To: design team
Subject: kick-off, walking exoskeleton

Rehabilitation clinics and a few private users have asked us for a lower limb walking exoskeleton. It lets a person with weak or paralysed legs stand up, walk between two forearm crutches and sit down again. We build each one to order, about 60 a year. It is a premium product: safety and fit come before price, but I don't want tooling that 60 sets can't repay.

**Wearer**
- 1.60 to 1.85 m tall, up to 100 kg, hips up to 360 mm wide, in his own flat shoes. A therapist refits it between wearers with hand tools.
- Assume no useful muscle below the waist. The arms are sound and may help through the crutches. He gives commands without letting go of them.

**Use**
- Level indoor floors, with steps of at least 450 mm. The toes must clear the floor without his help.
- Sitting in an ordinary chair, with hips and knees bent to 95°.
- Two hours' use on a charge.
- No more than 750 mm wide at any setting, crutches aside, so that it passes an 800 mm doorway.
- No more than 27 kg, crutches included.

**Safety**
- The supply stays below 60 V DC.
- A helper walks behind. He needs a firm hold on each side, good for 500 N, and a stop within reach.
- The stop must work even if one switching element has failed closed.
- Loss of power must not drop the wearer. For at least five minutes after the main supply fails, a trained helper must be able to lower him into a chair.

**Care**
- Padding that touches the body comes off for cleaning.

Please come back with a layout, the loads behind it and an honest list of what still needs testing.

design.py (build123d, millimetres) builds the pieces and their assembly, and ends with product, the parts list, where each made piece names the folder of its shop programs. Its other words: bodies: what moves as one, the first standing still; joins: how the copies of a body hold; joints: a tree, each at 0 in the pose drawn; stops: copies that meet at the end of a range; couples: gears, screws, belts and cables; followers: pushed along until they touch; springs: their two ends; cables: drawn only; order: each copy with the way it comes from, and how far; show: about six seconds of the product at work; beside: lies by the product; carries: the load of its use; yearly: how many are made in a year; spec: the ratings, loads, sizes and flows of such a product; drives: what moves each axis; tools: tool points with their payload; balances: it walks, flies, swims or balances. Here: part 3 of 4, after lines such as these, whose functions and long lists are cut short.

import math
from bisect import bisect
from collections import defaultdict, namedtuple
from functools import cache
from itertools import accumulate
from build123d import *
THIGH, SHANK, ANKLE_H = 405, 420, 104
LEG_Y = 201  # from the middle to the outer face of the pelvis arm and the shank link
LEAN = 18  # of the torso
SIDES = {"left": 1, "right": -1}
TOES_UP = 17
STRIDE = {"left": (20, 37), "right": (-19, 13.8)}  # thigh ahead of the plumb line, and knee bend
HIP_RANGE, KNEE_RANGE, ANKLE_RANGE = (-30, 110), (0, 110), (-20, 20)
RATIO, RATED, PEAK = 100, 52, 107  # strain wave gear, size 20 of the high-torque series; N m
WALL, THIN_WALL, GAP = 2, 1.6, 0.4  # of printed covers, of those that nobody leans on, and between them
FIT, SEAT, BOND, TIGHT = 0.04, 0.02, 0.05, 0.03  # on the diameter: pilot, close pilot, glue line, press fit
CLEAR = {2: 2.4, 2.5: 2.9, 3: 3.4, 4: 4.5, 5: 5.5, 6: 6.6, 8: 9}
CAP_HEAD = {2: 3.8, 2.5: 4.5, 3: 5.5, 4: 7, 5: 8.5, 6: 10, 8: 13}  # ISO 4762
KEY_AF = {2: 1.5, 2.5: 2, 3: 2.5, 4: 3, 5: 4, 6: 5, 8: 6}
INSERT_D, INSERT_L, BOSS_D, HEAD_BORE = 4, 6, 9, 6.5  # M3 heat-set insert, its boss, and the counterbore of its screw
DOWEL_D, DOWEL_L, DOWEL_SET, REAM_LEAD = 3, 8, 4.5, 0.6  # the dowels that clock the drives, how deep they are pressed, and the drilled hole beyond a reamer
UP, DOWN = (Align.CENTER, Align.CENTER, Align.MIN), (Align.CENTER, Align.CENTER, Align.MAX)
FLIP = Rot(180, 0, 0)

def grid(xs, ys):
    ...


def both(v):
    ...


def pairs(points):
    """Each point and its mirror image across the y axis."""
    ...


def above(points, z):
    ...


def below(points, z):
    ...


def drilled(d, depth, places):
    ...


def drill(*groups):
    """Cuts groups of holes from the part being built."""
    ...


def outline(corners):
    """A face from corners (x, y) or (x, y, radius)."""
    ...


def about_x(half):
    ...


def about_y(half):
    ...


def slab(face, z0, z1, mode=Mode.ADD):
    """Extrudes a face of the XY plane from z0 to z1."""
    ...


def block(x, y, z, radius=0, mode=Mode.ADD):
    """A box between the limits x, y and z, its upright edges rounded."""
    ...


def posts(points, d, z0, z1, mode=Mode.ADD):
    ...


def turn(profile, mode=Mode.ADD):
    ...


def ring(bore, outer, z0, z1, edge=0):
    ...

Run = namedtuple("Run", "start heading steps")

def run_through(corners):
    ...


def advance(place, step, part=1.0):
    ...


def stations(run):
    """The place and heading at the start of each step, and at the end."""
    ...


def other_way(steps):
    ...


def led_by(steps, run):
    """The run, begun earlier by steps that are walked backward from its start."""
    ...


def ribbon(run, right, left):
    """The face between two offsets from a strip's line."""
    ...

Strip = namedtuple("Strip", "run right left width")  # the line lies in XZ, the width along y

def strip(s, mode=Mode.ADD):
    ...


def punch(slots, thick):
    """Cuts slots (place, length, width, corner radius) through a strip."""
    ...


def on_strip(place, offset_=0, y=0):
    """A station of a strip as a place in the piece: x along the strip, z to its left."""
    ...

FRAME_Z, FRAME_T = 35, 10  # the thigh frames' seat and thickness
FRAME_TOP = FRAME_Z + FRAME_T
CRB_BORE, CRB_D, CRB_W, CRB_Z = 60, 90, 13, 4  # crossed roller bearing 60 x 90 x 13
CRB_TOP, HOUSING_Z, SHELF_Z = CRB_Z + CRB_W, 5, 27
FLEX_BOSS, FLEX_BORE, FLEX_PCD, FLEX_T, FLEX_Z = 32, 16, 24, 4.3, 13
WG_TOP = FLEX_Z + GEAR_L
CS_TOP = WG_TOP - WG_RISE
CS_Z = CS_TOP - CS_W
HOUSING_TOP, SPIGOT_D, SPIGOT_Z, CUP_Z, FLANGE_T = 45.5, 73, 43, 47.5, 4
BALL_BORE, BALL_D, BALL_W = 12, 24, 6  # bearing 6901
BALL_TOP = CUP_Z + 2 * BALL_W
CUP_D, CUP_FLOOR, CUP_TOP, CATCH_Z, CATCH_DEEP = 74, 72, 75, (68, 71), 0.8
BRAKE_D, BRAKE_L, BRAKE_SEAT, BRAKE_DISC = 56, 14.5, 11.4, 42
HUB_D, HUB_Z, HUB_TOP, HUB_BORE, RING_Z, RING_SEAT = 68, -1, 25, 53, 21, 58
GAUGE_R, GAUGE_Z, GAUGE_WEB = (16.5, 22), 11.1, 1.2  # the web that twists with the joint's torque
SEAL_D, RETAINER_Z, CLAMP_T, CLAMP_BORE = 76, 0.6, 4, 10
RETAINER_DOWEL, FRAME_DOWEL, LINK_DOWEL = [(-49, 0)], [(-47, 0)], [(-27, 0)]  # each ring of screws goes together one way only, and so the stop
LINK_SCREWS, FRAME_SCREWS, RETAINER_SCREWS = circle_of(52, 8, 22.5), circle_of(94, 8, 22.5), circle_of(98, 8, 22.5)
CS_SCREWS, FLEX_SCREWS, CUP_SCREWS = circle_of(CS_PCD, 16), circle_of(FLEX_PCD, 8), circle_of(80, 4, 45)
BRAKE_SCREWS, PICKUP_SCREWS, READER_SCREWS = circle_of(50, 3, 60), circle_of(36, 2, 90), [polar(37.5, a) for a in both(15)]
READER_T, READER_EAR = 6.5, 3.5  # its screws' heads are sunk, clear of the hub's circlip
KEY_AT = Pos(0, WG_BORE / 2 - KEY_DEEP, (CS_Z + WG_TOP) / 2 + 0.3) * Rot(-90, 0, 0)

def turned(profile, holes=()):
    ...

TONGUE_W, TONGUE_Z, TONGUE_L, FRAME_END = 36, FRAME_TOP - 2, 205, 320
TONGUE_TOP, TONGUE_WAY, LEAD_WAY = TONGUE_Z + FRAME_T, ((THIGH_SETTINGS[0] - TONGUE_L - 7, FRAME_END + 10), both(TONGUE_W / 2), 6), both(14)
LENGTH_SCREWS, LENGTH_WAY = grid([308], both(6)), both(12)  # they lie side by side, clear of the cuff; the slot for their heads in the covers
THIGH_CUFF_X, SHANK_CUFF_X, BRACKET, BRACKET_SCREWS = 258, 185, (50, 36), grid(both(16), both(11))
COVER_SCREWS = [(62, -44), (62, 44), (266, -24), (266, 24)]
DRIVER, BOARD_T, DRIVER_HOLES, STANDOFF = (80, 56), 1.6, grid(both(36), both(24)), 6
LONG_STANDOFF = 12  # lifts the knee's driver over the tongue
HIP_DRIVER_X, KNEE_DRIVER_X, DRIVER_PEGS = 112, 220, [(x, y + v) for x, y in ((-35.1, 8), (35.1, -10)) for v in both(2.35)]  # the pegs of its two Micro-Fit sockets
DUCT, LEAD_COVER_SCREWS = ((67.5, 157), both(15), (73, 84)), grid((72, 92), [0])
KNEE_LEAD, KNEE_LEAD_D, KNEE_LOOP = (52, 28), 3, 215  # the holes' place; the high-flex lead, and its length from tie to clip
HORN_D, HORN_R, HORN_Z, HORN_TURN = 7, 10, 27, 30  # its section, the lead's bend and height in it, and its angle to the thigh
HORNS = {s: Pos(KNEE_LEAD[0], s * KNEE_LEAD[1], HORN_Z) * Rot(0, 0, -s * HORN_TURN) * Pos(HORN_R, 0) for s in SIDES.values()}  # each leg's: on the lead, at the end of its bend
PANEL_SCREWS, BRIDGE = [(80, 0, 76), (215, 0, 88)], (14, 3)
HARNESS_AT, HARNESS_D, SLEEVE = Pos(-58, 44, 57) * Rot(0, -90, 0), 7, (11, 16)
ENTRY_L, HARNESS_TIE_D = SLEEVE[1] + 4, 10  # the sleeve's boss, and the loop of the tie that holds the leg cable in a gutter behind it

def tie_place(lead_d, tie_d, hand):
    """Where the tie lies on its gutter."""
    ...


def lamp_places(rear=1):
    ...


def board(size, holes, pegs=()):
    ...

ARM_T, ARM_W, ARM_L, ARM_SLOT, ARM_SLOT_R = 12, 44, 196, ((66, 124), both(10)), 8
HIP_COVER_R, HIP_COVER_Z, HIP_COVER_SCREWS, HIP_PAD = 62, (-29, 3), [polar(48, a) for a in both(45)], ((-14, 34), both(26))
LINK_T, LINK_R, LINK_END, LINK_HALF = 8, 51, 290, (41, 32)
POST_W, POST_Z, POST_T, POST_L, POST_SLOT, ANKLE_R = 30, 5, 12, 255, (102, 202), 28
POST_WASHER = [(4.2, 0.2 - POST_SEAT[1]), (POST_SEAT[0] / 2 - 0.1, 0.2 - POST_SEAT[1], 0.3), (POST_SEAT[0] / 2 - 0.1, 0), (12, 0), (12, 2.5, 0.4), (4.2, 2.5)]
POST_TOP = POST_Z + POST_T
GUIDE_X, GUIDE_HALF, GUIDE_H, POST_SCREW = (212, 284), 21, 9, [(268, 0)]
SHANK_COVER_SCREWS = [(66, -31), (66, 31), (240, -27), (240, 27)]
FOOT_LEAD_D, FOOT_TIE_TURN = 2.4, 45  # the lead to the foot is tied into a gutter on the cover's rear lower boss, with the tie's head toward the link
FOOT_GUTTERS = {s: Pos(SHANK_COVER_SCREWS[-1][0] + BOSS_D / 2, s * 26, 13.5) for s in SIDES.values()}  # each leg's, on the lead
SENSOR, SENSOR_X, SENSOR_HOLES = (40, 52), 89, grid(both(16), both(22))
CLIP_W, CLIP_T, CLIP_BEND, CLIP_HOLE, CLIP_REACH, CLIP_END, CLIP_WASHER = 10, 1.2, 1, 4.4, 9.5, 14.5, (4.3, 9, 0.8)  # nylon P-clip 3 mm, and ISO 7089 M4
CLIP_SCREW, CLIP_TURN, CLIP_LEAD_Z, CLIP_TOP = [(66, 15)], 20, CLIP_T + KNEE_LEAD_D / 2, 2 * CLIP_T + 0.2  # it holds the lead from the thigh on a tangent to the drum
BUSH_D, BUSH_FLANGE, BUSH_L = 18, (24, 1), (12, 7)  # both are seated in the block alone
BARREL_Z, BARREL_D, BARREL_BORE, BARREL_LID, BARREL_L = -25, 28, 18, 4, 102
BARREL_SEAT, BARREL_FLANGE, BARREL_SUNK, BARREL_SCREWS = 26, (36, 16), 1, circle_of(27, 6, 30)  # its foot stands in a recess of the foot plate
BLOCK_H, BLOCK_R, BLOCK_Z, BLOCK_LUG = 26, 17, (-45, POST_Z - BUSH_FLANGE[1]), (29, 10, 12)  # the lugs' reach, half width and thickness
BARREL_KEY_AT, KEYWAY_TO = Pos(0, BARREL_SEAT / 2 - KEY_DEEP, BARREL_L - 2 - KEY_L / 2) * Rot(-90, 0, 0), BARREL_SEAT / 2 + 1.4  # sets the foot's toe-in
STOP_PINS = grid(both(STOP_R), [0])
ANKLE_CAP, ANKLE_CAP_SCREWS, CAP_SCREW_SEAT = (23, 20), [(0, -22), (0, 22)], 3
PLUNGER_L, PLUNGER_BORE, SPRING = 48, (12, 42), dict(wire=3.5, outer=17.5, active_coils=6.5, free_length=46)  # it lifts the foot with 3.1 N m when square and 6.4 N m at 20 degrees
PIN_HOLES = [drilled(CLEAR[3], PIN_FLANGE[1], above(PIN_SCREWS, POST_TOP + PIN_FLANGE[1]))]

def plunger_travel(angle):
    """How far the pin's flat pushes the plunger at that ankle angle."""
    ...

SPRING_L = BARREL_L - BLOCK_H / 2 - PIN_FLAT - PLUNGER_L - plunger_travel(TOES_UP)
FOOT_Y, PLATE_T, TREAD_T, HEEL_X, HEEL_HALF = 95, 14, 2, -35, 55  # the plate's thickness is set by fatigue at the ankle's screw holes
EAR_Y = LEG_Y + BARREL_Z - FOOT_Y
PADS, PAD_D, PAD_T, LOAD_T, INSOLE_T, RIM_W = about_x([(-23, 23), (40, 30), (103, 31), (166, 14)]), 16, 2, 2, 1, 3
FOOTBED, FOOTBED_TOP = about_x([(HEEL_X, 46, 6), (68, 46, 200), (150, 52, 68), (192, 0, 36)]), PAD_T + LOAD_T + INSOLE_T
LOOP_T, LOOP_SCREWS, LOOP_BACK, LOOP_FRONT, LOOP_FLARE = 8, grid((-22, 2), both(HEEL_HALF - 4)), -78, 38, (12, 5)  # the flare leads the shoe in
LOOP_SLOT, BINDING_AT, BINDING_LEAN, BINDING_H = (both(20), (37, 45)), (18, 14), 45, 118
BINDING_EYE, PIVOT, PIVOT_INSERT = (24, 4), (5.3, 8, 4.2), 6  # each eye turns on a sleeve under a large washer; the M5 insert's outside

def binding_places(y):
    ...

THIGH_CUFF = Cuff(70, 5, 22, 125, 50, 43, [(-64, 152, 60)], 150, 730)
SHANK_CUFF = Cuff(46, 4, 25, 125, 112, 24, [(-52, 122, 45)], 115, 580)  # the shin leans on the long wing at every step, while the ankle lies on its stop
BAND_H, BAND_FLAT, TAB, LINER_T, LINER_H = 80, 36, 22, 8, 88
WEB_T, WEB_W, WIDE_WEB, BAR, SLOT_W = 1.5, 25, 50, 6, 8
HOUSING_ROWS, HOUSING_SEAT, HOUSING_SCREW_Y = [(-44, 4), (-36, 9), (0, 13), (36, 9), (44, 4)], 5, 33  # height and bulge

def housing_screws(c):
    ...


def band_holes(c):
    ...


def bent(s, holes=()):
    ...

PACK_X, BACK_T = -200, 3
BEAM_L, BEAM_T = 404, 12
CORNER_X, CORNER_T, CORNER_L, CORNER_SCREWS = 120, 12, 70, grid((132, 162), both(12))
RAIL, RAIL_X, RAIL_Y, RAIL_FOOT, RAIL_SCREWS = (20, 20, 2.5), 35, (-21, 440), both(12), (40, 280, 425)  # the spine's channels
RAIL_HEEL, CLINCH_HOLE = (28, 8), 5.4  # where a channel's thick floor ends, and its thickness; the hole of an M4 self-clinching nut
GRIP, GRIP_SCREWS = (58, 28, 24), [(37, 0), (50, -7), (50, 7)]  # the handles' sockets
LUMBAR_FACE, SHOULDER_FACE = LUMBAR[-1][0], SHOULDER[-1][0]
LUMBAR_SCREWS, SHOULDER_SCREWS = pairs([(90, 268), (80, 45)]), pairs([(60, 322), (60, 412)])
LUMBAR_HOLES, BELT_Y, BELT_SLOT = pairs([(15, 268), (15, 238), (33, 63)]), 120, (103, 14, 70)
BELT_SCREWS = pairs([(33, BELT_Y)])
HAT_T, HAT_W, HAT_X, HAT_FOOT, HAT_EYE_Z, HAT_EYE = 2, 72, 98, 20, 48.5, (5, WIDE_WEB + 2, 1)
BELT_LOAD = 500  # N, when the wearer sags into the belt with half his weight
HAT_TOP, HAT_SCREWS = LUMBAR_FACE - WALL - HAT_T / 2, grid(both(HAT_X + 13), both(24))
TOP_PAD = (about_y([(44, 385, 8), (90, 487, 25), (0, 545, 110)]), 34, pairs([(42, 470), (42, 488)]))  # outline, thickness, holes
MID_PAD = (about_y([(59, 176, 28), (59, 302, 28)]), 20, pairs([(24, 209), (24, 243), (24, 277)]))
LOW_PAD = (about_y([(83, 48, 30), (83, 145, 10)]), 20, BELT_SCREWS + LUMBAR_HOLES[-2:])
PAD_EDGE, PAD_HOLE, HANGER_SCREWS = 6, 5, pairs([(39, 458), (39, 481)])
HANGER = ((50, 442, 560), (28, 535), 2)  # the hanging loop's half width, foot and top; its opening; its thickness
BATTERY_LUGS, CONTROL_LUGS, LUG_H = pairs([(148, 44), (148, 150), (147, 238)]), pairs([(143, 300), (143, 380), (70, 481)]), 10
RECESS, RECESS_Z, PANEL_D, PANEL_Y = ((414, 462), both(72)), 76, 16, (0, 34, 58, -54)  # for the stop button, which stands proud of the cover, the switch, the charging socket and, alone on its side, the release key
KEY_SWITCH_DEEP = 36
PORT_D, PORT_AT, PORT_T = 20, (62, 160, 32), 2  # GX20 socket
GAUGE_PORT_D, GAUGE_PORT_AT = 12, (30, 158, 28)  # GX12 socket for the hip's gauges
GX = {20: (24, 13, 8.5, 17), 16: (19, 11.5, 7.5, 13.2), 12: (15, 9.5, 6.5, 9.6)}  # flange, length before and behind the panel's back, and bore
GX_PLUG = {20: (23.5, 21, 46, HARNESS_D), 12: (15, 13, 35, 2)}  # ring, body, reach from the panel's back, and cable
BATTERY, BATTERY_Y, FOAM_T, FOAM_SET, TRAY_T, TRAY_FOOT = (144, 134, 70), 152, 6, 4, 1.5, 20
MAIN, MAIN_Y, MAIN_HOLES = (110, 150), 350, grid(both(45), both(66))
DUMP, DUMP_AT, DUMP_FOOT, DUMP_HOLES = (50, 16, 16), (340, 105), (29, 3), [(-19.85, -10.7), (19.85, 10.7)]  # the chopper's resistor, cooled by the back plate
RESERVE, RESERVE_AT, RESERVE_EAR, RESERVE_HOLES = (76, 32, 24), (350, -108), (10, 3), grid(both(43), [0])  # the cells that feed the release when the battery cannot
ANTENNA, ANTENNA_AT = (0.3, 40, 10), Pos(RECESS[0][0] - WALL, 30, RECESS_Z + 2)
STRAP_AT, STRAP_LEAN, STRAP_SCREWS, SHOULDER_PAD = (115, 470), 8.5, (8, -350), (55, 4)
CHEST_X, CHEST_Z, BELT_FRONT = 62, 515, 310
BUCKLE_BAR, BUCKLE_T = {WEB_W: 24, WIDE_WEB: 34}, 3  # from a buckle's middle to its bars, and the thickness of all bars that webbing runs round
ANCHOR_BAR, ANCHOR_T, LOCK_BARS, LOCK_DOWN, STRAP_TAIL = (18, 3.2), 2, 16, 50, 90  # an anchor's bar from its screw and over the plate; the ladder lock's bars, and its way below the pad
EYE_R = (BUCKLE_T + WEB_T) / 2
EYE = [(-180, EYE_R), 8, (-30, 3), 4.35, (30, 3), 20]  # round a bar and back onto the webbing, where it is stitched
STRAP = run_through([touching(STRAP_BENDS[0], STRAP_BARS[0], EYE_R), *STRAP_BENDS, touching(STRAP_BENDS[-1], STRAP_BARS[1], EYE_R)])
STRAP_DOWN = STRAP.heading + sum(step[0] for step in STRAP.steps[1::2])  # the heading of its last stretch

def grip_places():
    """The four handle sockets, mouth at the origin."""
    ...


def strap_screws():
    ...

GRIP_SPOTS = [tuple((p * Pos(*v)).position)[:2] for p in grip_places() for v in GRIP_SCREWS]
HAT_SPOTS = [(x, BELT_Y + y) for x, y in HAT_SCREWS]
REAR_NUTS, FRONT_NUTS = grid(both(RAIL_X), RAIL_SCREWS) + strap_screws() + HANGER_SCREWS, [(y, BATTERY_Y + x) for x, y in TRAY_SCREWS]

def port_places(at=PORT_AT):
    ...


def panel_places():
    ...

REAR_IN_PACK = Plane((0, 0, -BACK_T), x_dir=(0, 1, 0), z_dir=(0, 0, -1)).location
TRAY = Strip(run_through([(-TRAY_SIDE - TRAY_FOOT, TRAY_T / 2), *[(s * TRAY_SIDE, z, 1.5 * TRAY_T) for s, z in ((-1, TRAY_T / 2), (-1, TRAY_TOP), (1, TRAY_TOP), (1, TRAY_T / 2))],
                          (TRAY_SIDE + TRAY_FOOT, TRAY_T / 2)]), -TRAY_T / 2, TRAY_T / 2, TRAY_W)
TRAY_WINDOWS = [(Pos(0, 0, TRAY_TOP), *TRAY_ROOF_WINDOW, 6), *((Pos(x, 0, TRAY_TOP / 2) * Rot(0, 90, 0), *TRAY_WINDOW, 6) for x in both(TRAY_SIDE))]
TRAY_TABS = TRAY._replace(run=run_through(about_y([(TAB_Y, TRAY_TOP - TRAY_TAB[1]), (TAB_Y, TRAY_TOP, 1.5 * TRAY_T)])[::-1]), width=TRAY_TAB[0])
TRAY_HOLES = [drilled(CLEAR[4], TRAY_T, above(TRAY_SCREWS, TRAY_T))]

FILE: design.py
LOCK_AT = stations(STRAP)[-2] * Pos(LOCK_DOWN, 0)  # where the padded strap turns back round the ladder lock's first bar
SHOULDER_STRAP = Strip(led_by(other_way(EYE), STRAP._replace(steps=[*STRAP.steps[:-1], LOCK_DOWN, *other_way(EYE)])), -WEB_T / 2, WEB_T / 2, WEB_W)
PULL = Run(tuple(stations(STRAP)[-1].position)[:2], STRAP_DOWN + 180, [STRAP.steps[-1] - LOCK_DOWN - LOCK_BARS, (-180, EYE_R), 12, ((LEAN - 90 - STRAP_DOWN) % 360, 15), STRAP_TAIL])  # its tail hangs plumb
PULL_STRAP = Strip(led_by(other_way(EYE), PULL), -WEB_T / 2, WEB_T / 2, WEB_W)
PAD_FROM = 45
STRAP_PAD = Strip(Run(tuple(advance(stations(STRAP)[0], PAD_FROM).position)[:2], STRAP.heading, [STRAP.steps[0] - PAD_FROM, *STRAP.steps[1:9]]), -WEB_T / 2 - SHOULDER_PAD[1], -WEB_T / 2, SHOULDER_PAD[0])
D_RING = (WEB_W + 4, 3)  # across its wire's middle, and the wire
CHEST_STRAP = Strip(Run((BUCKLE_BAR[WEB_W] + 96, WEB_T / 2), 180, [96, *EYE[:-1], 55]), -WEB_T / 2, WEB_T / 2, WEB_W)  # here and on the belt the end is free: it is drawn through the buckle
BELT_HALF = [(BUCKLE_BAR[WIDE_WEB], BELT_FRONT + WEB_T / 2), (110, BELT_FRONT + WEB_T / 2, 70), (168, 215, 90), (150, 120, 70), (BELT_SLOT[0], 80, 15), (BELT_SLOT[0], HAT_EYE_Z + (HAT_EYE[0] - WEB_T) / 2, 2.5)]
BELT_EYE, BELT_RUN = other_way([*EYE[:-1], 80]), run_through(about_y(BELT_HALF))
BELT = Strip(led_by(other_way(BELT_EYE), BELT_RUN._replace(steps=[*BELT_RUN.steps, *BELT_EYE])), -WEB_T / 2, WEB_T / 2, WIDE_WEB)
HAT = Strip(run_through(about_y([(-HAT_X - HAT_FOOT, HAT_T / 2), (-HAT_X, HAT_T / 2, 1.5 * HAT_T), (-HAT_X, HAT_TOP, 1.5 * HAT_T)])), -HAT_T / 2, HAT_T / 2, HAT_W)
HAT_SLOTS = [*((Pos(x, 0, z) * Rot(0, 90, 0), *size) for x in both(HAT_X) for z, size in ((HAT_EYE_Z, HAT_EYE), (25, (26, 40, 8)))), *((Pos(x, 0, HAT_TOP), 42, 44, 8) for x in (-64, 0, 64))]
HAT_WEB_NUTS = [(x, y - BELT_Y) for x, y in BELT_SCREWS]
HAT_HOLES = [drilled(CLINCH_HOLE, HAT_T, above(HAT_SCREWS, HAT_T) + above(HAT_WEB_NUTS, HAT_TOP + HAT_T / 2))]


def make_belt_bracket():
    with BuildPart() as bracket:
        strip(HAT)
        punch(HAT_SLOTS, HAT_T)
        drill(*HAT_HOLES)
    return bracket.part


def make_battery_tray():
    with BuildPart() as tray:
        strip(TRAY)
        extrude(Plane.YZ * ribbon(*TRAY_TABS[:3]), TRAY_TABS.width / 2, both=True)
        punch(TRAY_WINDOWS, TRAY_T)
        drill(*TRAY_HOLES)
    return tray.part


def make_shoulder_strap():
    return bent(SHOULDER_STRAP)


def make_pull_strap():
    return bent(PULL_STRAP)


def webbing_bars(xs, z):
    with Locations(*[Pos(x, 0, z) * Rot(90, 0, 0) for x in xs]):
        Cylinder(BUCKLE_T / 2, WEB_W + 4)


def make_strap_anchor():
    """A plate with one screw hole and a round bar for 25 mm webbing."""
    (reach, high), half = ANCHOR_BAR, WEB_W / 2 + 3.5
    with BuildPart() as anchor:
        slab(outline(about_x([(-7, 6, 6), (9, half, 2), (reach - 4, half)])), 0, ANCHOR_T)
        for s in (-1, 1):
            block((10, reach + 3), sorted((s * (half - 3), s * half)), (0, high + 2.5), 1)
        webbing_bars([reach], high)
        posts([(0, 0)], CLEAR[4], 0, ANCHOR_T, Mode.SUBTRACT)
    return anchor.part


def make_ladder_lock():
    half = WEB_W / 2 + 3.5
    with BuildPart() as lock:
        for s in (-1, 1):
            block((-5, LOCK_BARS + 8), sorted((s * (half - 3), s * half)), both(3.5), 1)
        block((LOCK_BARS / 2 - 1.5, LOCK_BARS / 2 + 1.5), both(half - 1), both(2))
        webbing_bars([0, LOCK_BARS], 0)
    return lock.part


def make_d_ring():
    across, wire = D_RING
    with BuildPart() as d_ring:
        with BuildLine() as path:
            Line((0, 0), (0, across / 2 - 3))
            RadiusArc((0, across / 2 - 3), (3, across / 2), 3)
            Line((3, across / 2), (7, across / 2))
            ThreePointArc((7, across / 2), (7 + across / 2, 0), (7, -across / 2))
            Line((7, -across / 2), (3, -across / 2))
            RadiusArc((3, -across / 2), (0, 3 - across / 2), 3)
            Line((0, 3 - across / 2), (0, -0.2))
        with BuildSketch(Plane.XZ):
            Circle(wire / 2)
        sweep(path=path.line)
    return d_ring.part


def make_strap_pad():
    return bent(STRAP_PAD)


def make_chest_strap():
    return bent(CHEST_STRAP)


def make_waist_belt():
    return bent(BELT)


def make_hanging_loop():
    (half, foot, top), (gap, roof), thick = HANGER
    with BuildPart() as loop:
        slab(outline(about_y([(gap, roof, 10), (gap, foot), (half, foot), (half, top, 18)])), 0, thick)
        posts(HANGER_SCREWS, CLEAR[4], 0, thick, Mode.SUBTRACT)
    return loop.part


def pad(corners, thick, holes):
    with BuildPart() as cushion:
        slab(outline(corners), 0, thick)
        fillet(cushion.faces().sort_by(Axis.Z)[-1].edges(), PAD_EDGE)
        posts(holes, PAD_HOLE, 0, thick, Mode.SUBTRACT)
    return cushion.part


def make_top_pad():
    return pad(*TOP_PAD)


def make_middle_pad():
    return pad(*MID_PAD)


def make_lumbar_pad():
    return pad(*LOW_PAD)


def make_main_board():
    return board(MAIN, MAIN_HOLES)


def make_dump_resistor():
    length, wide, high = DUMP
    with BuildPart() as resistor:
        block(both(length / 2), both(wide / 2), (0, high), 1)
        for x, y in DUMP_HOLES:
            block((x - 5, x + 5), sorted((0, math.copysign(DUMP_FOOT[0] / 2, y))), (0, DUMP_FOOT[1]))
        posts(DUMP_HOLES, 3.2, 0, DUMP_FOOT[1], Mode.SUBTRACT)
        posts(DUMP_HOLES, 6, DUMP_FOOT[1], high, Mode.SUBTRACT)
        with Locations(Pos(0, 0, high / 2) * Rot(0, 90, 0)):
            Cylinder(1, length + 20)  # its solder tags
    return resistor.part


def make_reserve_pack():
    (length, wide, high), (ear, thick) = RESERVE, RESERVE_EAR
    with BuildPart() as reserve:
        block(both(length / 2), both(wide / 2), (0, high), 3)
        block(both(length / 2 + ear), both(ear), (0, thick), 4)
        posts(RESERVE_HOLES, CLEAR[3], 0, thick, Mode.SUBTRACT)
    return reserve.part


def make_antenna():
    with BuildPart() as antenna:
        block((-ANTENNA[0], 0), both(ANTENNA[1] / 2), (0, ANTENNA[2]))
    return antenna.part


def make_battery():
    with BuildPart() as battery:
        Box(*BATTERY, align=UP)
        fillet(battery.edges(), 4)
    return battery.part


def make_battery_pad():
    with BuildPart() as cushion:
        block(both(BATTERY[0] / 2 - 6), both(BATTERY[1] / 2 - 6), (0, FOAM_T), 6)
    return cushion.part


def make_buckle(web):
    """A side-release buckle, shut; the webbing runs along x and lies on z = 0."""
    bar, half = BUCKLE_BAR[web], web / 2 + 4
    with BuildPart() as buckle:
        block(both(bar + 5), both(half), (WEB_T, WEB_T + BUCKLE_T), 3)
        block(both(bar), both(web / 2 + 0.5), (0, 9), mode=Mode.SUBTRACT)
        block(both(bar - 6), both(half), (-1, 8), 3)
        posts(grid([0], both(half + 7)), 22, -1, 8, Mode.SUBTRACT)  # finger notches
    return buckle.part


def make_stop_button():
    with BuildPart() as button:
        revolve(Plane.XZ * outline([(0, -30), (7.5, -30), (7.5, -12), (PANEL_D / 2, -12), (PANEL_D / 2, 0), (10, 0), (10, 5), (6, 5), (6, 13), (15, 13), (15, 25, 7), (0, 27)]), Axis.Z)
    return button.part


def make_push_switch():
    return turned([(0, -26), (7, -26), (7, -14), (PANEL_D / 2, -14), (PANEL_D / 2, 0), (9, 0), (9, 2, 0.8), (6.5, 2), (6.5, 1), (6, 1), (6, 3, 0.5), (0, 3)])


def make_key_switch():
    """Its key is with the trained helper."""
    with BuildPart() as switch:
        turn([(0, -KEY_SWITCH_DEEP), (7, -KEY_SWITCH_DEEP), (7, -14), (PANEL_D / 2, -14), (PANEL_D / 2, 0), (9.5, 0), (9.5, 6, 1.5), (6, 6), (6, 5), (0, 5)])
        block(both(3.5), both(0.9), (-10, 5), mode=Mode.SUBTRACT)
    return switch.part


def make_panel_socket(d):
    """A GX socket: its flange lies behind the panel, its threaded and keyed mouth stands through."""
    r, (flange, front, back, bore) = d / 2, GX[d]
    with BuildPart() as socket:
        turn([(0, -back), (r, -back), (r, -2.5), (flange / 2, -2.5), (flange / 2, 0), (r, 0), (r, front), (bore / 2, front), (bore / 2, 1), (0, 1)])
        block(both(1), (bore / 2 - 1, bore / 2 + 0.5), (1, front))
    return socket.part


def make_plug(d):
    r, (_, front, _, bore), (collar, shell, reach, lead) = d / 2, GX[d], GX_PLUG[d]
    with BuildPart() as plug:
        turn([(0, 1), (bore / 2 - 0.15, 1), (bore / 2 - 0.15, front), (r, front), (r, 4.5), (collar / 2, 4.5), (collar / 2, front + 3, 0.6), (shell / 2, front + 3), (shell / 2, reach - 13),
              (shell / 3, reach - 8), (shell / 3, reach), (lead / 2, reach), (lead / 2, reach - 10), (0, reach - 10)])
        block(both(1.1), (bore / 2 - 1.1, bore / 2), (1, front), mode=Mode.SUBTRACT)
    return plug.part


def make_nut(d, flats, high):
    with BuildPart() as nut:
        with BuildSketch():
            RegularPolygon(flats / 2, 6, major_radius=False)
            Circle(d / 2, mode=Mode.SUBTRACT)
        extrude(amount=high)
    return nut.part


def make_standoff(high):
    with BuildPart() as standoff:
        with BuildSketch():
            RegularPolygon(2.75, 6, major_radius=False)
        extrude(amount=high)
        posts([(0, 0)], 3, -6, 0)
        posts([(0, 0)], 3, high - 5, high, Mode.SUBTRACT)
    return standoff.part


SCREW_KINDS = {"Cap": "ISO4762", "Button": "ISO7380", "Countersunk": "ISO10642"}


def make_screw(kind, d, length):
    r, tip = d / 2, [(0, -length), (d / 2, -length, 0.12 * d), (d / 2, 0)]
    with BuildPart() as screw:
        if kind == "Cap":
            top = d
            turn([*tip, (CAP_HEAD[d] / 2, 0), (CAP_HEAD[d] / 2, d, 0.08 * d), (0, d)])
        elif kind == "Button":
            top, rim = 0.55 * d, {3: 2.85, 4: 3.8, 5: 4.75}[d]
            turn([*tip, (rim, 0), (rim, 0.1 * d), (0.85 * rim, 0.33 * d), (0.45 * rim, top), (0, top)])
        else:
            top = 0
            turn([*tip[:2], (r, -0.62 * d), (1.12 * d, 0), (0, 0)])
        with BuildSketch(Plane.XY.offset(top)):
            RegularPolygon(KEY_AF[d] / 2 * (1 if kind == "Cap" else 0.8), 6, major_radius=False)
        extrude(amount=-0.4 * d, mode=Mode.SUBTRACT)
    return screw.part


def make_clinch_nut():
    return turned([(2, -0.9), (CLINCH_HOLE / 2, -0.9), (CLINCH_HOLE / 2, 0), (3.95, 0), (3.95, 2), (2, 2)])


def make_threaded_insert(d):
    return turned(ring(d, d + 1, -INSERT_L, 0))


def make_tapping_screw():
    return turned([(0, -16), (0.3, -16), (1.45, -13.7), (1.45, 0), (2.75, 0), (2.75, 2.4, 1), (0, 2.4)])


# ---------------------------------------------------------------- forearm crutch: on its tip, the grip toward +x
CRUTCH_GRIP, CRUTCH_ARM, CRUTCH_BEND, CRUTCH_CUFF = 890, 200, 14, (45, 42)
CRUTCHES = {"left": (360, 345, 11), "right": (470, -335, 13.5)}  # where the tip stands, and the lean

GRIP_END, CONTROL_STEM = Pos(0, 0, CRUTCH_GRIP - 8) * Rot(0, 100, 0) * Pos(0, 0, 115), (20, 25)  # the thumb control's stem sits in the grip


def make_crutch():
    elbow = Pos(0, 0, CRUTCH_GRIP) * Rot(0, -CRUTCH_BEND, 0)
    with BuildPart() as crutch:
        turn([(0, 0), (19, 0, 4), (19, 14), (13, 50), (9.5, 50), (9.5, 430), (13, 430), (13, 460), (11, 460), (11, CRUTCH_GRIP - 55), (15, CRUTCH_GRIP - 50), (15, CRUTCH_GRIP + 15), (0, CRUTCH_GRIP + 15)])
        with Locations(elbow):
            Cylinder(12, CRUTCH_ARM, align=UP)
        with Locations(elbow * Pos(CRUTCH_CUFF[0] + 9, 0, CRUTCH_ARM - 5)):
            Cylinder(CRUTCH_CUFF[0] + 4, CRUTCH_CUFF[1])
            Cylinder(CRUTCH_CUFF[0], CRUTCH_CUFF[1], mode=Mode.SUBTRACT)
        with Locations(GRIP_END):
            Cylinder(14, 115, align=DOWN)
            Cylinder(CONTROL_STEM[0] / 2, CONTROL_STEM[1] + 1, align=DOWN, mode=Mode.SUBTRACT)
        with Locations(*[Pos(11, 0, z) * Rot(0, 90, 0) for z in range(490, 715, 25)]):
            Cylinder(3, 4, mode=Mode.SUBTRACT)  # holes that set the height
    return crutch.part


def make_grip_control():
    r, length = CONTROL_STEM[0] / 2 + TIGHT, CONTROL_STEM[1]
    return turned([(0, -length), (r, -length, 1), (r, 0), (14, 0), (14, 8, 2), (8, 8), (8, 11, 1), (0, 11)])


# ================================================================ where everything sits, what it moves with, and the order of assembly
HIP_Z = ANKLE_H + THIGH * math.cos(math.radians(STRIDE["left"][0])) + SHANK * math.cos(math.radians(STRIDE["left"][0] - STRIDE["left"][1]))
HIP = Pos(0, 0, HIP_Z)
TORSO = HIP * Rot(0, LEAN, 0)
PACK = TORSO * Plane((PACK_X, 0, 0), x_dir=(0, 1, 0), z_dir=(1, 0, 0)).location
REAR = PACK * REAR_IN_PACK
PLACES, BODIES, SCREWS = defaultdict(list), defaultdict(list, torso=[]), {}
ORDER, JOINS, JOINTS, COUPLES, DRIVES, STOPS, FOLLOWERS, SPRINGS, CABLES, TOOLS, LOADS = ([] for _ in range(11))
OUT, IN = (0, 0, 1), (0, 0, -1)


def frames(side):
    """Thigh, shank and foot, each with its origin on its axis in the middle plane, x forward and z up."""
    ahead, bend = STRIDE[side]
    thigh = HIP * Rot(0, -ahead, 0)
    shank = thigh * Pos(0, 0, -THIGH) * Rot(0, bend, 0)
    return thigh, shank, shank * Pos(0, 0, -SHANK) * Rot(0, -TOES_UP, 0)


def point(place, *at):
    return [round(v, 3) for v in (place * Pos(*at)).position]


def way(place, direction):
    return [round(v, 6) for v in (place * Pos(*direction)).position - place.position]


def copy(name, on, place):
    PLACES[name].append(place)
    BODIES[on].append(f"{name}-{len(PLACES[name])}")
    return BODIES[on][-1]


def join(a, b, how):
    JOINS.append([a, b, how])


class Steps:
    """A run of assembly steps: the main line, or a group that is built aside."""

    def __init__(self, name, on):
        self.name, self.on, self.steps = name, on, []

    def put(self, copies, place=None, side=OUT, travel=150, **more):
        self.steps.append({"put": copies, **({"from": way(place, side), "travel": travel} if place is not None and self.steps else {}), **more})
        return copies

    def fit(self, name, place, side=OUT, travel=150, on=None, **more):
        return self.put([copy(name, on or self.on, place)], place, side, travel, **more)[0]

    def thread(self, name, place):
        return self.put([copy(name, self.on, place)], in_place="threaded")[0]

    def many(self, name, places, side=OUT, travel=60, on=None):
        alike = defaultdict(list)
        for p in places:
            alike[tuple(round(v, 3) + 0 for v in way(p, side))].append(p)
        return [c for ps in alike.values() for c in self.put([copy(name, on or self.on, p) for p in ps], ps[0], side, travel)]

    def screws(self, kind, d, length, frame, places, on=None, travel=None):
        name = f"{kind} screw M{d}x{length}"
        SCREWS[name] = (kind, d, length)
        return self.many(name, [frame * p for p in places], OUT, travel or length + 30, on)

    def inserts(self, host, frame, places, name="Threaded insert"):
        for c in self.many(name, [frame * p for p in places], travel=15):
            join(c, host, "press")  # melted in with a hot tip

    def tie(self, name, place):
        join(self.put([copy(name, self.on, place)], in_place="tied")[0], self.host, "tie")

    def dowel(self, host, mouth):
        join(self.fit("Dowel", mouth * Pos(0, 0, -DOWEL_SET), travel=15), host, "press")

    def board(self, name, place, holes, pillar="Standoff", high=STANDOFF):
        """A board on four standoffs that stand on z = 0 of place."""
        self.many(pillar, [place * p for p in above(holes, 0)])
        pcb = self.fit(name, place * Pos(0, 0, high))
        self.screws("Cap", 3, 6, place, above(holes, high + BOARD_T))
        return pcb

    def take(self, group, place, side=OUT, travel=150):
        ORDER.append({"group": group.name, "steps": group.steps})
        self.put(["@" + group.name], place, side, travel)


def cable(d, *stretches, finish="black rubber"):
    """A cable through stretches (body, frame, points); a point may carry its direction as three more numbers."""
    spots = [(on, Vector(point(frame, *p[:3])), p[3:] and Vector(way(frame, p[3:]))) for on, frame, points in stretches for p in points]
    through = []
    for k, (on, at, given) in enumerate(spots):
        before, after = (at - spots[k - 1][1] if k else Vector(), spots[k + 1][1] - at if k + 1 < len(spots) else Vector())
        heading = given or sum((v / v.length ** 2 for v in (before, after) if v.length), Vector())
        through.append([on, list(at), [round(v, 4) for v in heading.normalized()]])
    CABLES.append({"d": d, "finish": finish, "through": through})


def free_loop(start, end, length):
    """The curve in which a lead of that length runs from one hold to the next; each hold has its x along the lead."""
    def curve(reach):
        return Edge.make_bezier(*(place.position for place in (start, start * Pos(reach, 0), end * Pos(-reach, 0), end)))

    return curve(bisect(range(length), length, key=lambda reach: curve(reach).length))


def covered(title, name, place, on, inserts):
    """A printed piece with its inserts set."""
    group = Steps(title, on)
    group.host = group.fit(name, place)
    group.inserts(group.host, place, inserts)
    return group


def drive(joint, case, out, fixed, moving, ratio):
    """One drive module; all four are alike. case and out: the frames of its housing and its output."""
    spin, at = joint + " rotor", lambda z, frame=case: frame * Pos(0, 0, z)
    output = Steps(joint + " output", moving)
    hub = output.fit("Output hub", out)
    output.dowel(hub, out * below(LINK_DOWEL, HUB_Z)[0])
    join(output.fit("Torque gauge", at(GAUGE_Z - 0.5, out), IN), hub, "glue")
    rings = output.put([copy("Output bearing inner ring", moving, at(CRB_Z, out)), copy("Output bearing outer ring", fixed, at(CRB_Z))], case)
    join(rings[0], hub, "glue")  # retaining compound; the circlip backs it up
    output.fit("Hub circlip", at(CRB_TOP, out))
    join(output.fit("Joint encoder ring", out), hub, "glue")

    closure = Steps(joint + " retainer", fixed)
    retainer = closure.fit("Bearing retainer", case)
    join(closure.fit("Output seal", at(RETAINER_Z + 0.2)), retainer, "press")

    rotor = Steps(spin, spin)
    rotor_hub = rotor.fit("Rotor hub", case)
    join(rotor.fit("Motor rotor", case, IN), rotor_hub, "glue")
    magnets = BODIES[spin][-1]
    join(rotor.fit("Motor encoder ring", case), rotor_hub, "glue")

    feed = Steps(joint + " input", spin)
    carrier = feed.fit("Bearing carrier", case, on=fixed)
    balls = [feed.put([copy("Input bearing inner ring", spin, at(z)), copy("Input bearing outer ring", fixed, at(z))], case) for z in (CUP_Z, CUP_Z + BALL_W)]
    feed.fit("Carrier circlip", at(BALL_TOP), on=fixed)
    shaft = feed.fit("Motor shaft", case)
    for inner, _ in balls:
        join(inner, shaft, "press")
    feed.fit("Shim ring", at(WG_TOP), IN)
    feed.put([copy("Key", spin, case * KEY_AT)], path=[way(case, (0, 4, 0)), way(case, (0, 0, -30))])
    generator = feed.fit("Wave generator", case, IN)
    feed.fit("End washer", at(CS_Z - 1), IN)
    feed.screws("Cap", 3, 6, case, below([(0, 0)], CS_Z - 1))
    feed.take(rotor, case)
    join(rotor_hub, shaft, "press")

    motor = Steps(joint + " motor", fixed)
    cup = motor.fit("Motor cup", case)
    motor.fit("Motor encoder pickup", case, IN)
    motor.screws("Cap", 2, 4, case, below(PICKUP_SCREWS, CUP_FLOOR - 2))
    stator = motor.fit("Motor stator", case, IN)
    join(stator, cup, "glue")

    module = Steps(joint + " drive", fixed)
    housing = module.fit("Gear housing", case)
    for mouth in above(FRAME_DOWEL, FRAME_Z) + below(RETAINER_DOWEL, HOUSING_Z):
        module.dowel(housing, case * mouth)
    module.fit("Joint encoder reader", case, IN)
    module.screws("Cap", 3, 8, case, below(READER_SCREWS, SHELF_Z - READER_EAR))
    join(module.put([copy("Lead seal", fixed, case)], in_place="poured")[0], housing, "glue")
    module.take(output, case, IN)
    module.take(closure, case, IN)
    module.screws("Countersunk", 3, 10, case, below(RETAINER_SCREWS, RETAINER_Z))
    flexspline = module.fit("Flexspline", out, on=moving)
    module.fit("Clamp ring", at(FLEX_Z + FLEX_T, out), on=moving)
    module.screws("Cap", 5, 16, out, above(FLEX_SCREWS, FLEX_Z + FLEX_T + CLAMP_T), moving)
    module.fit("Circular spline", case)
    module.screws("Cap", 3, 14, case, above(CS_SCREWS, CS_TOP))
    module.fit("O-ring", at(CS_TOP + 0.6))
    module.take(feed, case)
    module.take(motor, case)
    module.screws("Cap", 3, 12, case, above(CUP_SCREWS, CUP_Z + FLANGE_T))
    module.put([copy("Brake body", fixed, case), copy("Brake disc", spin, case)], case)
    module.screws("Cap", 2.5, 14, case, above(BRAKE_SCREWS, CUP_TOP + BRAKE_SEAT))
    module.cup, module.retainer = cup, retainer

    JOINTS.append({"name": spin, "type": "hinge", "on": fixed, "moves": spin, "at": point(case, 0, 0, CUP_Z + BALL_W), "axis": [0, 1, 0]})
    COUPLES.append({"follows": spin, "drive": joint, "ratio": ratio, "between": [generator, flexspline], "unit": True})
    DRIVES.append({"joint": joint, "by": [stator, magnets], "rated": RATED, "peak": PEAK, "speed": 150 if "hip" in joint else 180, "brake": True})
    return module


def cuff(line, title, part, c, seat, wing, length):
    """A cuff on its bracket; seat: the link's inner face; wing: the way of the long wing along y."""
    place = seat * Plane((0, 0, -c.rise), x_dir=(0, wing, 0), z_dir=IN).location
    shell = Steps(title, line.on)
    band = shell.fit(f"{part} band", place)
    shell.fit(f"{part} cuff housing", place, (math.cos(math.radians(c.housed / 2 - 100)), 0, math.sin(math.radians(c.housed / 2 - 100))))
    shell.screws("Button", 3, (HOUSING_SEAT + c.thick) // 2 * 2, place, [p * Pos(0, 0, HOUSING_SEAT) for p in housing_screws(c)])  # a stock length that ends within the band
    line.fit(f"{part} cuff bracket", seat * Pos(0, 0, -c.rise), IN)
    line.take(shell, place)
    line.screws("Button", 5, length, place, band_holes(c)[1].places, travel=length + 5)
    join(line.thread(f"{part} liner", place), band, "glue")  # on hook-and-loop tape, so that it lifts off the screws
    join(strap := line.thread(f"{part} strap", place), band, "tie")  # one end is stitched round its bar, the other is drawn tight through the eye
    join(line.thread(f"{part} hook tape", place), strap, "sew")  # it is sewn to the tail: 75 cm2 on the thigh and 57 on the shank hold about 2100 and 1600 N of the leg's push
    LOADS.append({"on": band, "newtons": c.push, "way": way(place, (1, 0, 0)), "at": point(place, BAND_FLAT / 2 + c.radius - c.thick, 0, c.radius)})


def leg(side):
    s, (thigh_on, shank_on, foot_on, plunger_on) = SIDES[side], (f"{side} {b}" for b in ("thigh", "shank", "foot", "plunger"))
    hand, ahead, bend = side.capitalize(), *STRIDE[side]
    outward = Plane((0, s * LEG_Y, 0), x_dir=(0, 0, -1), z_dir=(0, s, 0)).location
    thigh, shank, foot = (f * outward for f in frames(side))
    arm, knee, ankle = TORSO * outward * Rot(0, 0, s * 90), thigh * Pos(THIGH, 0, 0) * Rot(0, 0, 180), shank * Pos(SHANK, 0, 0)
    sole = frames(side)[2] * Pos(0, s * FOOT_Y, TREAD_T + PLATE_T - ANKLE_H)
    ear = sole * Pos(0, s * EAR_Y, 0)
    for name, on, moves, frame, z, axis, limits, now in ((f"{side} hip", "torso", thigh_on, thigh, CRB_Z + CRB_W / 2, -1, HIP_RANGE, ahead + LEAN), (f"{side} knee", thigh_on, shank_on, shank, CRB_Z + CRB_W / 2, 1, KNEE_RANGE, bend),
                                                         (f"{side} ankle", shank_on, foot_on, foot, BARREL_Z, -1, ANKLE_RANGE, TOES_UP)):
        JOINTS.append({"name": name, "type": "hinge", "on": on, "moves": moves, "at": point(frame, 0, 0, z), "axis": [0, axis, 0], "range": [v - now for v in limits]})
    ankle_joint = JOINTS[-1]
    ankle_joint["after"] = {f"{side} hip": 50 - ahead, f"{side} knee": 70 - bend}

    line = Steps(f"{side} leg", thigh_on)
    hip_drive = drive(f"{side} hip", thigh, arm, thigh_on, "torso", -RATIO)
    line.take(hip_drive, thigh)
    line.fit("Upper thigh frame", thigh)
    line.screws("Cap", 4, 18, thigh, above(FRAME_SCREWS, FRAME_TOP))
    line.board("Driver board", thigh * Pos(HIP_DRIVER_X, 0, FRAME_TOP), DRIVER_HOLES)
    line.board("Driver board", thigh * Pos(KNEE_DRIVER_X, 0, FRAME_TOP), DRIVER_HOLES, "Long standoff", LONG_STANDOFF)
    inner = Steps(f"{side} inner cover", thigh_on)
    cover = inner.fit(f"{hand} inner cover", thigh)
    for lamp in inner.many("Lamp", [thigh * p * Pos(0, 0, -1) for p in lamp_places(s)], IN, 15):
        join(lamp, cover, "glue")
    line.take(inner, thigh, (1, 0, 0), 330)
    lower = Steps(f"{side} lower thigh", thigh_on)
    knee_drive = drive(f"{side} knee", knee, shank, thigh_on, shank_on, -RATIO)
    lower.take(knee_drive, knee)
    lower.fit("Lower thigh frame", knee)
    lower.screws("Cap", 4, 18, knee, above(FRAME_SCREWS, FRAME_TOP))
    hood, horn = covered(f"{side} lead cover", "Lead cover", knee, thigh_on, below(LEAD_COVER_SCREWS, TONGUE_TOP)), knee * HORNS[s]
    hood.tie("Cable tie", horn * tie_place(KNEE_LEAD_D, HORN_D, -s))
    lower.take(hood, knee, (1, 0, 0), TONGUE_L)
    lower.screws("Countersunk", 3, 16, knee, below(LEAD_COVER_SCREWS, TONGUE_Z))
    join(lower.fit("Knee cap", knee), knee_drive.cup, "snap")
    line.take(lower, thigh, (1, 0, 0), 220)
    line.screws("Cap", 6, 18, thigh, below(LENGTH_SCREWS, FRAME_Z))  # they set the thigh from 375 to 475 in steps of 10, drawn at one
    shell = covered(f"{side} shell", f"{hand} thigh shell", thigh, thigh_on, below(COVER_SCREWS, FRAME_TOP))
    shell.take(covered(f"{side} panel", "Thigh panel", thigh, thigh_on, [Pos(*p) * FLIP for p in PANEL_SCREWS]), thigh)
    shell.screws("Button", 3, 8, thigh, [Pos(x, y, z - BRIDGE[1]) * FLIP for x, y, z in PANEL_SCREWS])
    entry = HARNESS_AT if s > 0 else Pos(0, -2 * HARNESS_AT.position.Y, 0) * HARNESS_AT
    join(shell.fit("Cable sleeve", thigh * entry), shell.host, "glue")
    shell.tie("Harness tie", thigh * Pos(entry.position) * Pos(ENTRY_L, 0) * tie_place(HARNESS_D, HARNESS_TIE_D, s))
    line.take(shell, thigh)
    line.screws("Button", 3, 18, thigh, below(COVER_SCREWS, FRAME_Z - WALL))
    join(line.fit("Hip cap", thigh), hip_drive.cup, "snap")
    cuff(line, f"{side} thigh cuff", "Thigh", THIGH_CUFF, thigh * Pos(THIGH_CUFF_X, 0, FRAME_Z), s, 55)

    line.on = "torso"
    line.fit(f"{hand} pelvis arm", arm, IN, 40)
    line.screws("Countersunk", 4, 18, arm, below(LINK_SCREWS, -ARM_T))
    line.fit("Hip cover", arm, IN, 40)
    line.screws("Button", 3, 8, arm, below(HIP_COVER_SCREWS, -ARM_T - WALL))

    calf = Steps(f"{side} lower leg", shank_on)
    calf.fit(f"{hand} shank link", shank)
    post = Steps(f"{side} post", shank_on)
    bar = post.fit("Ankle post", ankle)
    pin = post.fit("Ankle pin", ankle)
    post.screws("Cap", 3, 12, ankle, PIN_HOLES[0].places)
    post.fit("Ankle cap", ankle)
    post.many("Tapping screw", [ankle * p for p in below(ANKLE_CAP_SCREWS, POST_Z + CAP_SCREW_SEAT)])
    pivot = Steps(f"{side} ankle block", foot_on)
    barrel = ear * Pos(0, 0, -BARREL_SUNK) * Rot(0, 0, s * 90)
    cylinder = pivot.fit("Ankle cylinder", barrel)
    join(pivot.fit("Ankle socket", ear), cylinder, "glue")
    pivot.fit("Key", barrel * BARREL_KEY_AT, travel=15)
    housing = pivot.fit("Ankle block", foot, (-1, 0, 0), 60)
    join(cylinder, housing, "press")
    join(pivot.fit("Long bush", foot * Pos(0, 0, POST_Z)), housing, "press")
    join(pivot.fit("Short bush", foot * Pos(0, 0, BLOCK_Z[0] - BUSH_FLANGE[1]) * FLIP), housing, "press")
    dowels = pivot.many("Stop pin", [foot * p for p in above(STOP_PINS, BLOCK_Z[1] - BLOCK_LUG[2])])
    for dowel in dowels:
        join(dowel, housing, "press")
    post.take(pivot, foot, IN)
    post.fit("Pin circlip", ankle * Pos(0, 0, BLOCK_Z[0] - BUSH_FLANGE[1] - 1), IN)
    post.on = foot_on
    plunger = post.fit("Plunger", barrel * Pos(0, 0, SPRING_L), IN, on=plunger_on)
    spring = post.fit("Ankle spring", barrel, IN)
    plate = Steps(f"{side} foot plate", foot_on)
    base = plate.fit(f"{hand} foot plate", sole)
    for sensor in plate.many("Force sensor", [sole * p for p in above(PADS, 0)]):
        join(sensor, base, "glue")
    for name, z in (("Sole rim", 0), ("Load plate", PAD_T), ("Insole", PAD_T + LOAD_T)):
        under = insole if z else base
        join(insole := plate.fit(name, sole * Pos(0, 0, z)), under, "glue")
    heel = covered(f"{side} heel", "Heel loop", sole, foot_on, below(LOOP_SCREWS, 0))
    heel.inserts(heel.host, sole, binding_places(HEEL_HALF), "Pivot insert")
    heel.fit("Binding", sole * Pos(BINDING_AT[0], 0, BINDING_AT[1]) * Rot(0, BINDING_LEAN, 0) * Rot(0, 0, 90))
    heel.many("Pivot sleeve", [sole * p for p in binding_places(HEEL_HALF)], travel=15)
    heel.many("Pivot washer", [sole * p for p in binding_places(HEEL_HALF + PIVOT[2])], travel=15)
    heel.screws("Button", 5, 12, sole, binding_places(HEEL_HALF + PIVOT[2] + 1))
    plate.take(heel, sole)
    plate.screws("Countersunk", 3, 20, sole, below(LOOP_SCREWS, -PLATE_T))
    post.take(plate, sole, IN)
    post.screws("Countersunk", 5, 25, barrel, below(BARREL_SCREWS, BARREL_SUNK - PLATE_T))  # class 10.9; long enough to draw the spring up, and to let it down
    join(post.fit("Tread", sole * Pos(0, 0, -PLATE_T - TREAD_T), IN), base, "glue")
    calf.take(post, shank, (1, 0, 0), 200)
    calf.fit("Post washer", shank * Pos(*POST_SCREW[0], POST_TOP))
    calf.screws("Cap", 8, 25, shank, above(POST_SCREW, POST_TOP + POST_WASHER[-1][1]))  # it sets the shank from 370 to 470 in steps of 10, drawn at one
    cuff(calf, f"{side} shank cuff", "Shank", SHANK_CUFF, shank * Pos(SHANK_CUFF_X, 0, -LINK_T), -s, 35)
    line.take(calf, shank, IN)
    line.on = shank_on
    line.screws("Countersunk", 4, 14, shank, below(LINK_SCREWS, -LINK_T))
    clip = shank * Pos(CLIP_SCREW[0][0], s * CLIP_SCREW[0][1]) * Rot(0, 0, s * CLIP_TURN) * Pos(-CLIP_REACH, 0)
    line.fit("Lead clip", clip, travel=100)
    line.fit("Clip washer", clip * Pos(CLIP_REACH, 0, CLIP_TOP), travel=15)
    line.screws("Button", 4, 10, clip, above([(CLIP_REACH, 0)], CLIP_TOP + CLIP_WASHER[2]))
    line.board("Sensor board", shank * Pos(SENSOR_X, 0, 0), SENSOR_HOLES)
    guard = covered(f"{side} shank cover", "Shank cover", shank, shank_on, below(SHANK_COVER_SCREWS, 0))
    guard.tie("Cable tie", shank * FOOT_GUTTERS[s] * tie_place(FOOT_LEAD_D, HORN_D, s) * Rot(0, -FOOT_TIE_TURN, 0))
    line.take(guard, shank)  # last, when the knee's leads are plugged in
    line.screws("Countersunk", 3, 14, shank, below(SHANK_COVER_SCREWS, -LINK_T), travel=16)

    ankle_joint["holds_by"] = [plunger, pin]
    JOINTS.append({"name": plunger_on, "type": "slide", "on": foot_on, "moves": plunger_on, "at": point(barrel, 0, 0, SPRING_L + PLUNGER_L / 2), "axis": way(barrel, OUT),
                   "range": [round(plunger_travel(TOES_UP) - plunger_travel(a), 3) for a in (ANKLE_RANGE[1], 0)]})
    FOLLOWERS.append({"joint": plunger_on, "between": [plunger, pin], "toward": 1})
    SPRINGS.append({"copy": spring, "from": [foot_on, point(barrel, 0, 0, 0)], "to": [plunger_on, point(barrel, 0, 0, SPRING_L)]})
    STOPS.extend({"joint": f"{side} ankle", "at": v - TOES_UP, "between": [dowels[0], bar]} for v in ANKLE_RANGE)
    TOOLS.append({"on": insole, "at": point(sole, 50, 0, FOOTBED_TOP), "payload_kg": 6.3})
    wire_leg(s, (thigh_on, thigh), (shank_on, shank), (foot_on, sole), arm, horn, clip * Pos(0, 0, CLIP_LEAD_Z) * Rot(0, 0, -s * 90))
    return line, arm

def pack():
    line = Steps("pack", "torso")
    plate = line.fit("Back plate", PACK)
    for nut in line.many("Clinch nut", [PACK * p for p in below(REAR_NUTS, -BACK_T) + above(FRONT_NUTS, 0)], travel=15):
        join(nut, plate, "press")
    line.fit("Pelvis beam", PACK * Pos(0, 0, -BACK_T - BEAM_T), IN)
    line.many("Spine rail", [PACK * Pos(x, 0, 0) for x in both(RAIL_X)])
    line.screws("Cap", 5, 20, PACK, above(grid(both(RAIL_X), RAIL_FOOT), RAIL_HEEL[1]))
    line.screws("Button", 4, 8, PACK, above(grid(both(RAIL_X), RAIL_SCREWS), RAIL[2]))
    line.many("Pelvis corner", [PACK, PACK * Rot(0, 0, 180)])
    line.screws("Cap", 6, 25, PACK, above(pairs(CORNER_SCREWS), CORNER_T))  # further holes here and in the arms set the pelvis to 344, 374 or 404 wide, and 15 deeper; drawn at one size
    for k, side in enumerate(SIDES):
        grip = Steps(f"{side} handle", "torso")
        tube = grip.fit("Handle", PACK * Pos(0, 0, -BACK_T - GRIP[2] / 2) * Rot(0, 180 * k, 0))
        for place in grip_places()[2 * k:2 * k + 2]:
            join(grip.fit("Handle socket", PACK * place, (1, 0, 0), 40), tube, "glue")
        line.take(grip, PACK, IN)
    line.screws("Button", 4, 12, PACK, above(GRIP_SPOTS, 0))

    lumbar = covered("lumbar cover", "Lumbar cover", PACK, "torso", below(LUMBAR_SCREWS, 0))
    waist, anchor = PACK * Pos(0, BELT_Y, 0), Steps("belt bracket", "torso")
    bracket = anchor.fit("Belt bracket", waist)
    for nut in anchor.many("Clinch nut", [waist * p for p in above(HAT_SCREWS, HAT_T) + below(HAT_WEB_NUTS, HAT_TOP - HAT_T / 2)], travel=15):
        join(nut, bracket, "press")
    LOADS.extend({"on": bracket, "newtons": BELT_LOAD / 2, "way": way(waist, (0, -1, 0)), "at": point(waist, x, -HAT_EYE[1] / 2, HAT_EYE_Z)} for x in both(HAT_X))
    lumbar.take(anchor, PACK, IN)
    lumbar.screws("Button", 4, 8, PACK, above(BELT_SCREWS, LUMBAR_FACE))
    belt = lumbar.thread("Waist belt", waist)  # captive in the bracket's two eyes
    lumbar.put([copy("Belt buckle", "torso", waist * Pos(0, 0, BELT_FRONT))], along=belt)
    line.take(lumbar, PACK)
    line.screws("Button", 4, 8, PACK, below(HAT_SPOTS, -BACK_T))
    line.fit("Hanging loop", PACK)
    line.many("Strap washer", [PACK * p for p in above(HANGER_SCREWS, HANGER[2])])
    line.screws("Button", 4, 8, PACK, above(HANGER_SCREWS, HANGER[2] + 1))
    shoulder = covered("shoulder cover", "Shoulder cover", PACK, "torso", below(SHOULDER_SCREWS, 0))
    line.take(shoulder, PACK)
    line.screws("Button", 3, 8, PACK, below(LUMBAR_SCREWS + SHOULDER_SCREWS, -BACK_T))

    line.board("Main board", REAR * Pos(MAIN_Y, 0, 0), MAIN_HOLES)
    line.fit("Dump resistor", REAR * Pos(*DUMP_AT))
    line.screws("Cap", 3, 6, REAR * Pos(*DUMP_AT), above(DUMP_HOLES, DUMP_FOOT[1]))
    line.fit("Reserve pack", REAR * Pos(*RESERVE_AT))
    line.screws("Cap", 3, 6, REAR * Pos(*RESERVE_AT), above(RESERVE_HOLES, RESERVE_EAR[1]))
    bay = REAR * Pos(BATTERY_Y, 0, 0)
    foam = line.fit("Battery pad", bay)
    join(foam, plate, "glue")
    line.fit("Battery", bay * Pos(0, 0, FOAM_SET))  # the tray presses it into the foam
    line.fit("Battery tray", bay)
    line.screws("Button", 4, 8, bay, TRAY_HOLES[0].places)
    low = covered("battery cover", "Battery cover", REAR, "torso", below([(x, y) for y, x in BATTERY_LUGS], 0))
    for name, at in (("Leg socket", PORT_AT), ("Gauge socket", GAUGE_PORT_AT)):
        low.many(name, [REAR * p * Pos(0, 0, -PORT_T) for p in port_places(at)], IN, 30)
        low.many(f"{name} nut", [REAR * p for p in port_places(at)])
    line.take(low, REAR)
    high = covered("control cover", "Control cover", REAR, "torso", below([(x, y) for y, x in CONTROL_LUGS], 0))
    stop, switch, charger, release = (REAR * p for p in panel_places())
    high.fit("Stop button", stop)
    high.fit("Power switch", switch)
    high.fit("Release button", release)
    join(high.fit("Antenna", REAR * ANTENNA_AT, (-1, 0, 0), 20), high.host, "glue")
    high.fit("Charging socket", charger * Pos(0, 0, -WALL), IN)
    high.many("Panel nut", [*(p * Pos(0, 0, -WALL) * FLIP for p in (stop, switch, release)), charger])
    line.take(high, REAR)
    line.screws("Button", 3, 8, PACK, above(BATTERY_LUGS + CONTROL_LUGS, 0))

    for name, z, host in (("Lumbar pad", LUMBAR_FACE, lumbar.host), ("Middle pad", LUMBAR_FACE, lumbar.host), ("Top pad", SHOULDER_FACE, shoulder.host)):
        join(line.fit(name, PACK * Pos(0, 0, z), travel=40), host, "glue")  # on hook-and-loop tape
    chest, tie = PACK * Pos(0, CHEST_Z, CHEST_X + WEB_T / 2 - PACK_X), Steps("chest strap", "torso")
    tie.fit("Chest buckle", chest)
    for side, s in SIDES.items():
        place, harness = TORSO * Pos(0, s * STRAP_AT[0], STRAP_AT[1]) * Rot(s * STRAP_LEAN, 0, 0), Steps(f"{side} shoulder strap", "torso")
        strap = harness.fit("Shoulder strap", place)
        join(harness.fit("Strap pad", place, (0, 1, 0)), strap, "sew")
        if s < 0:
            join(harness.fit("D-ring", place * on_strip(advance(stations(STRAP)[8], 5), (WEB_T + D_RING[1]) / 2), travel=20), strap, "sew")
        upper, lower = (place * Pos(PACK_X, 0, z) * Plane(origin=(0, 0, 0), x_dir=OUT, z_dir=(1, 0, 0)).location for z in STRAP_SCREWS)
        for name, at in (("Strap anchor", upper), ("Ladder lock", place * on_strip(LOCK_AT, EYE_R))):
            join(lock := harness.put([copy(name, "torso", at)], along=strap)[0], strap, "tie")  # the webbing runs round the bar and is stitched to itself
        join(pull := harness.thread("Pull strap", place), lock, "tie")  # it is drawn through the lock
        join(harness.put([copy("Strap anchor", "torso", lower)], along=pull)[0], pull, "tie")
        line.take(harness, PACK)
        end = tie.thread("Chest strap", chest * Rot(0, 0, 90 - s * 90))
        join(end, strap, "sew")
    line.screws("Button", 4, 8, PACK, above(strap_screws(), ANCHOR_T), travel=12)
    line.take(tie, PACK)
    return line
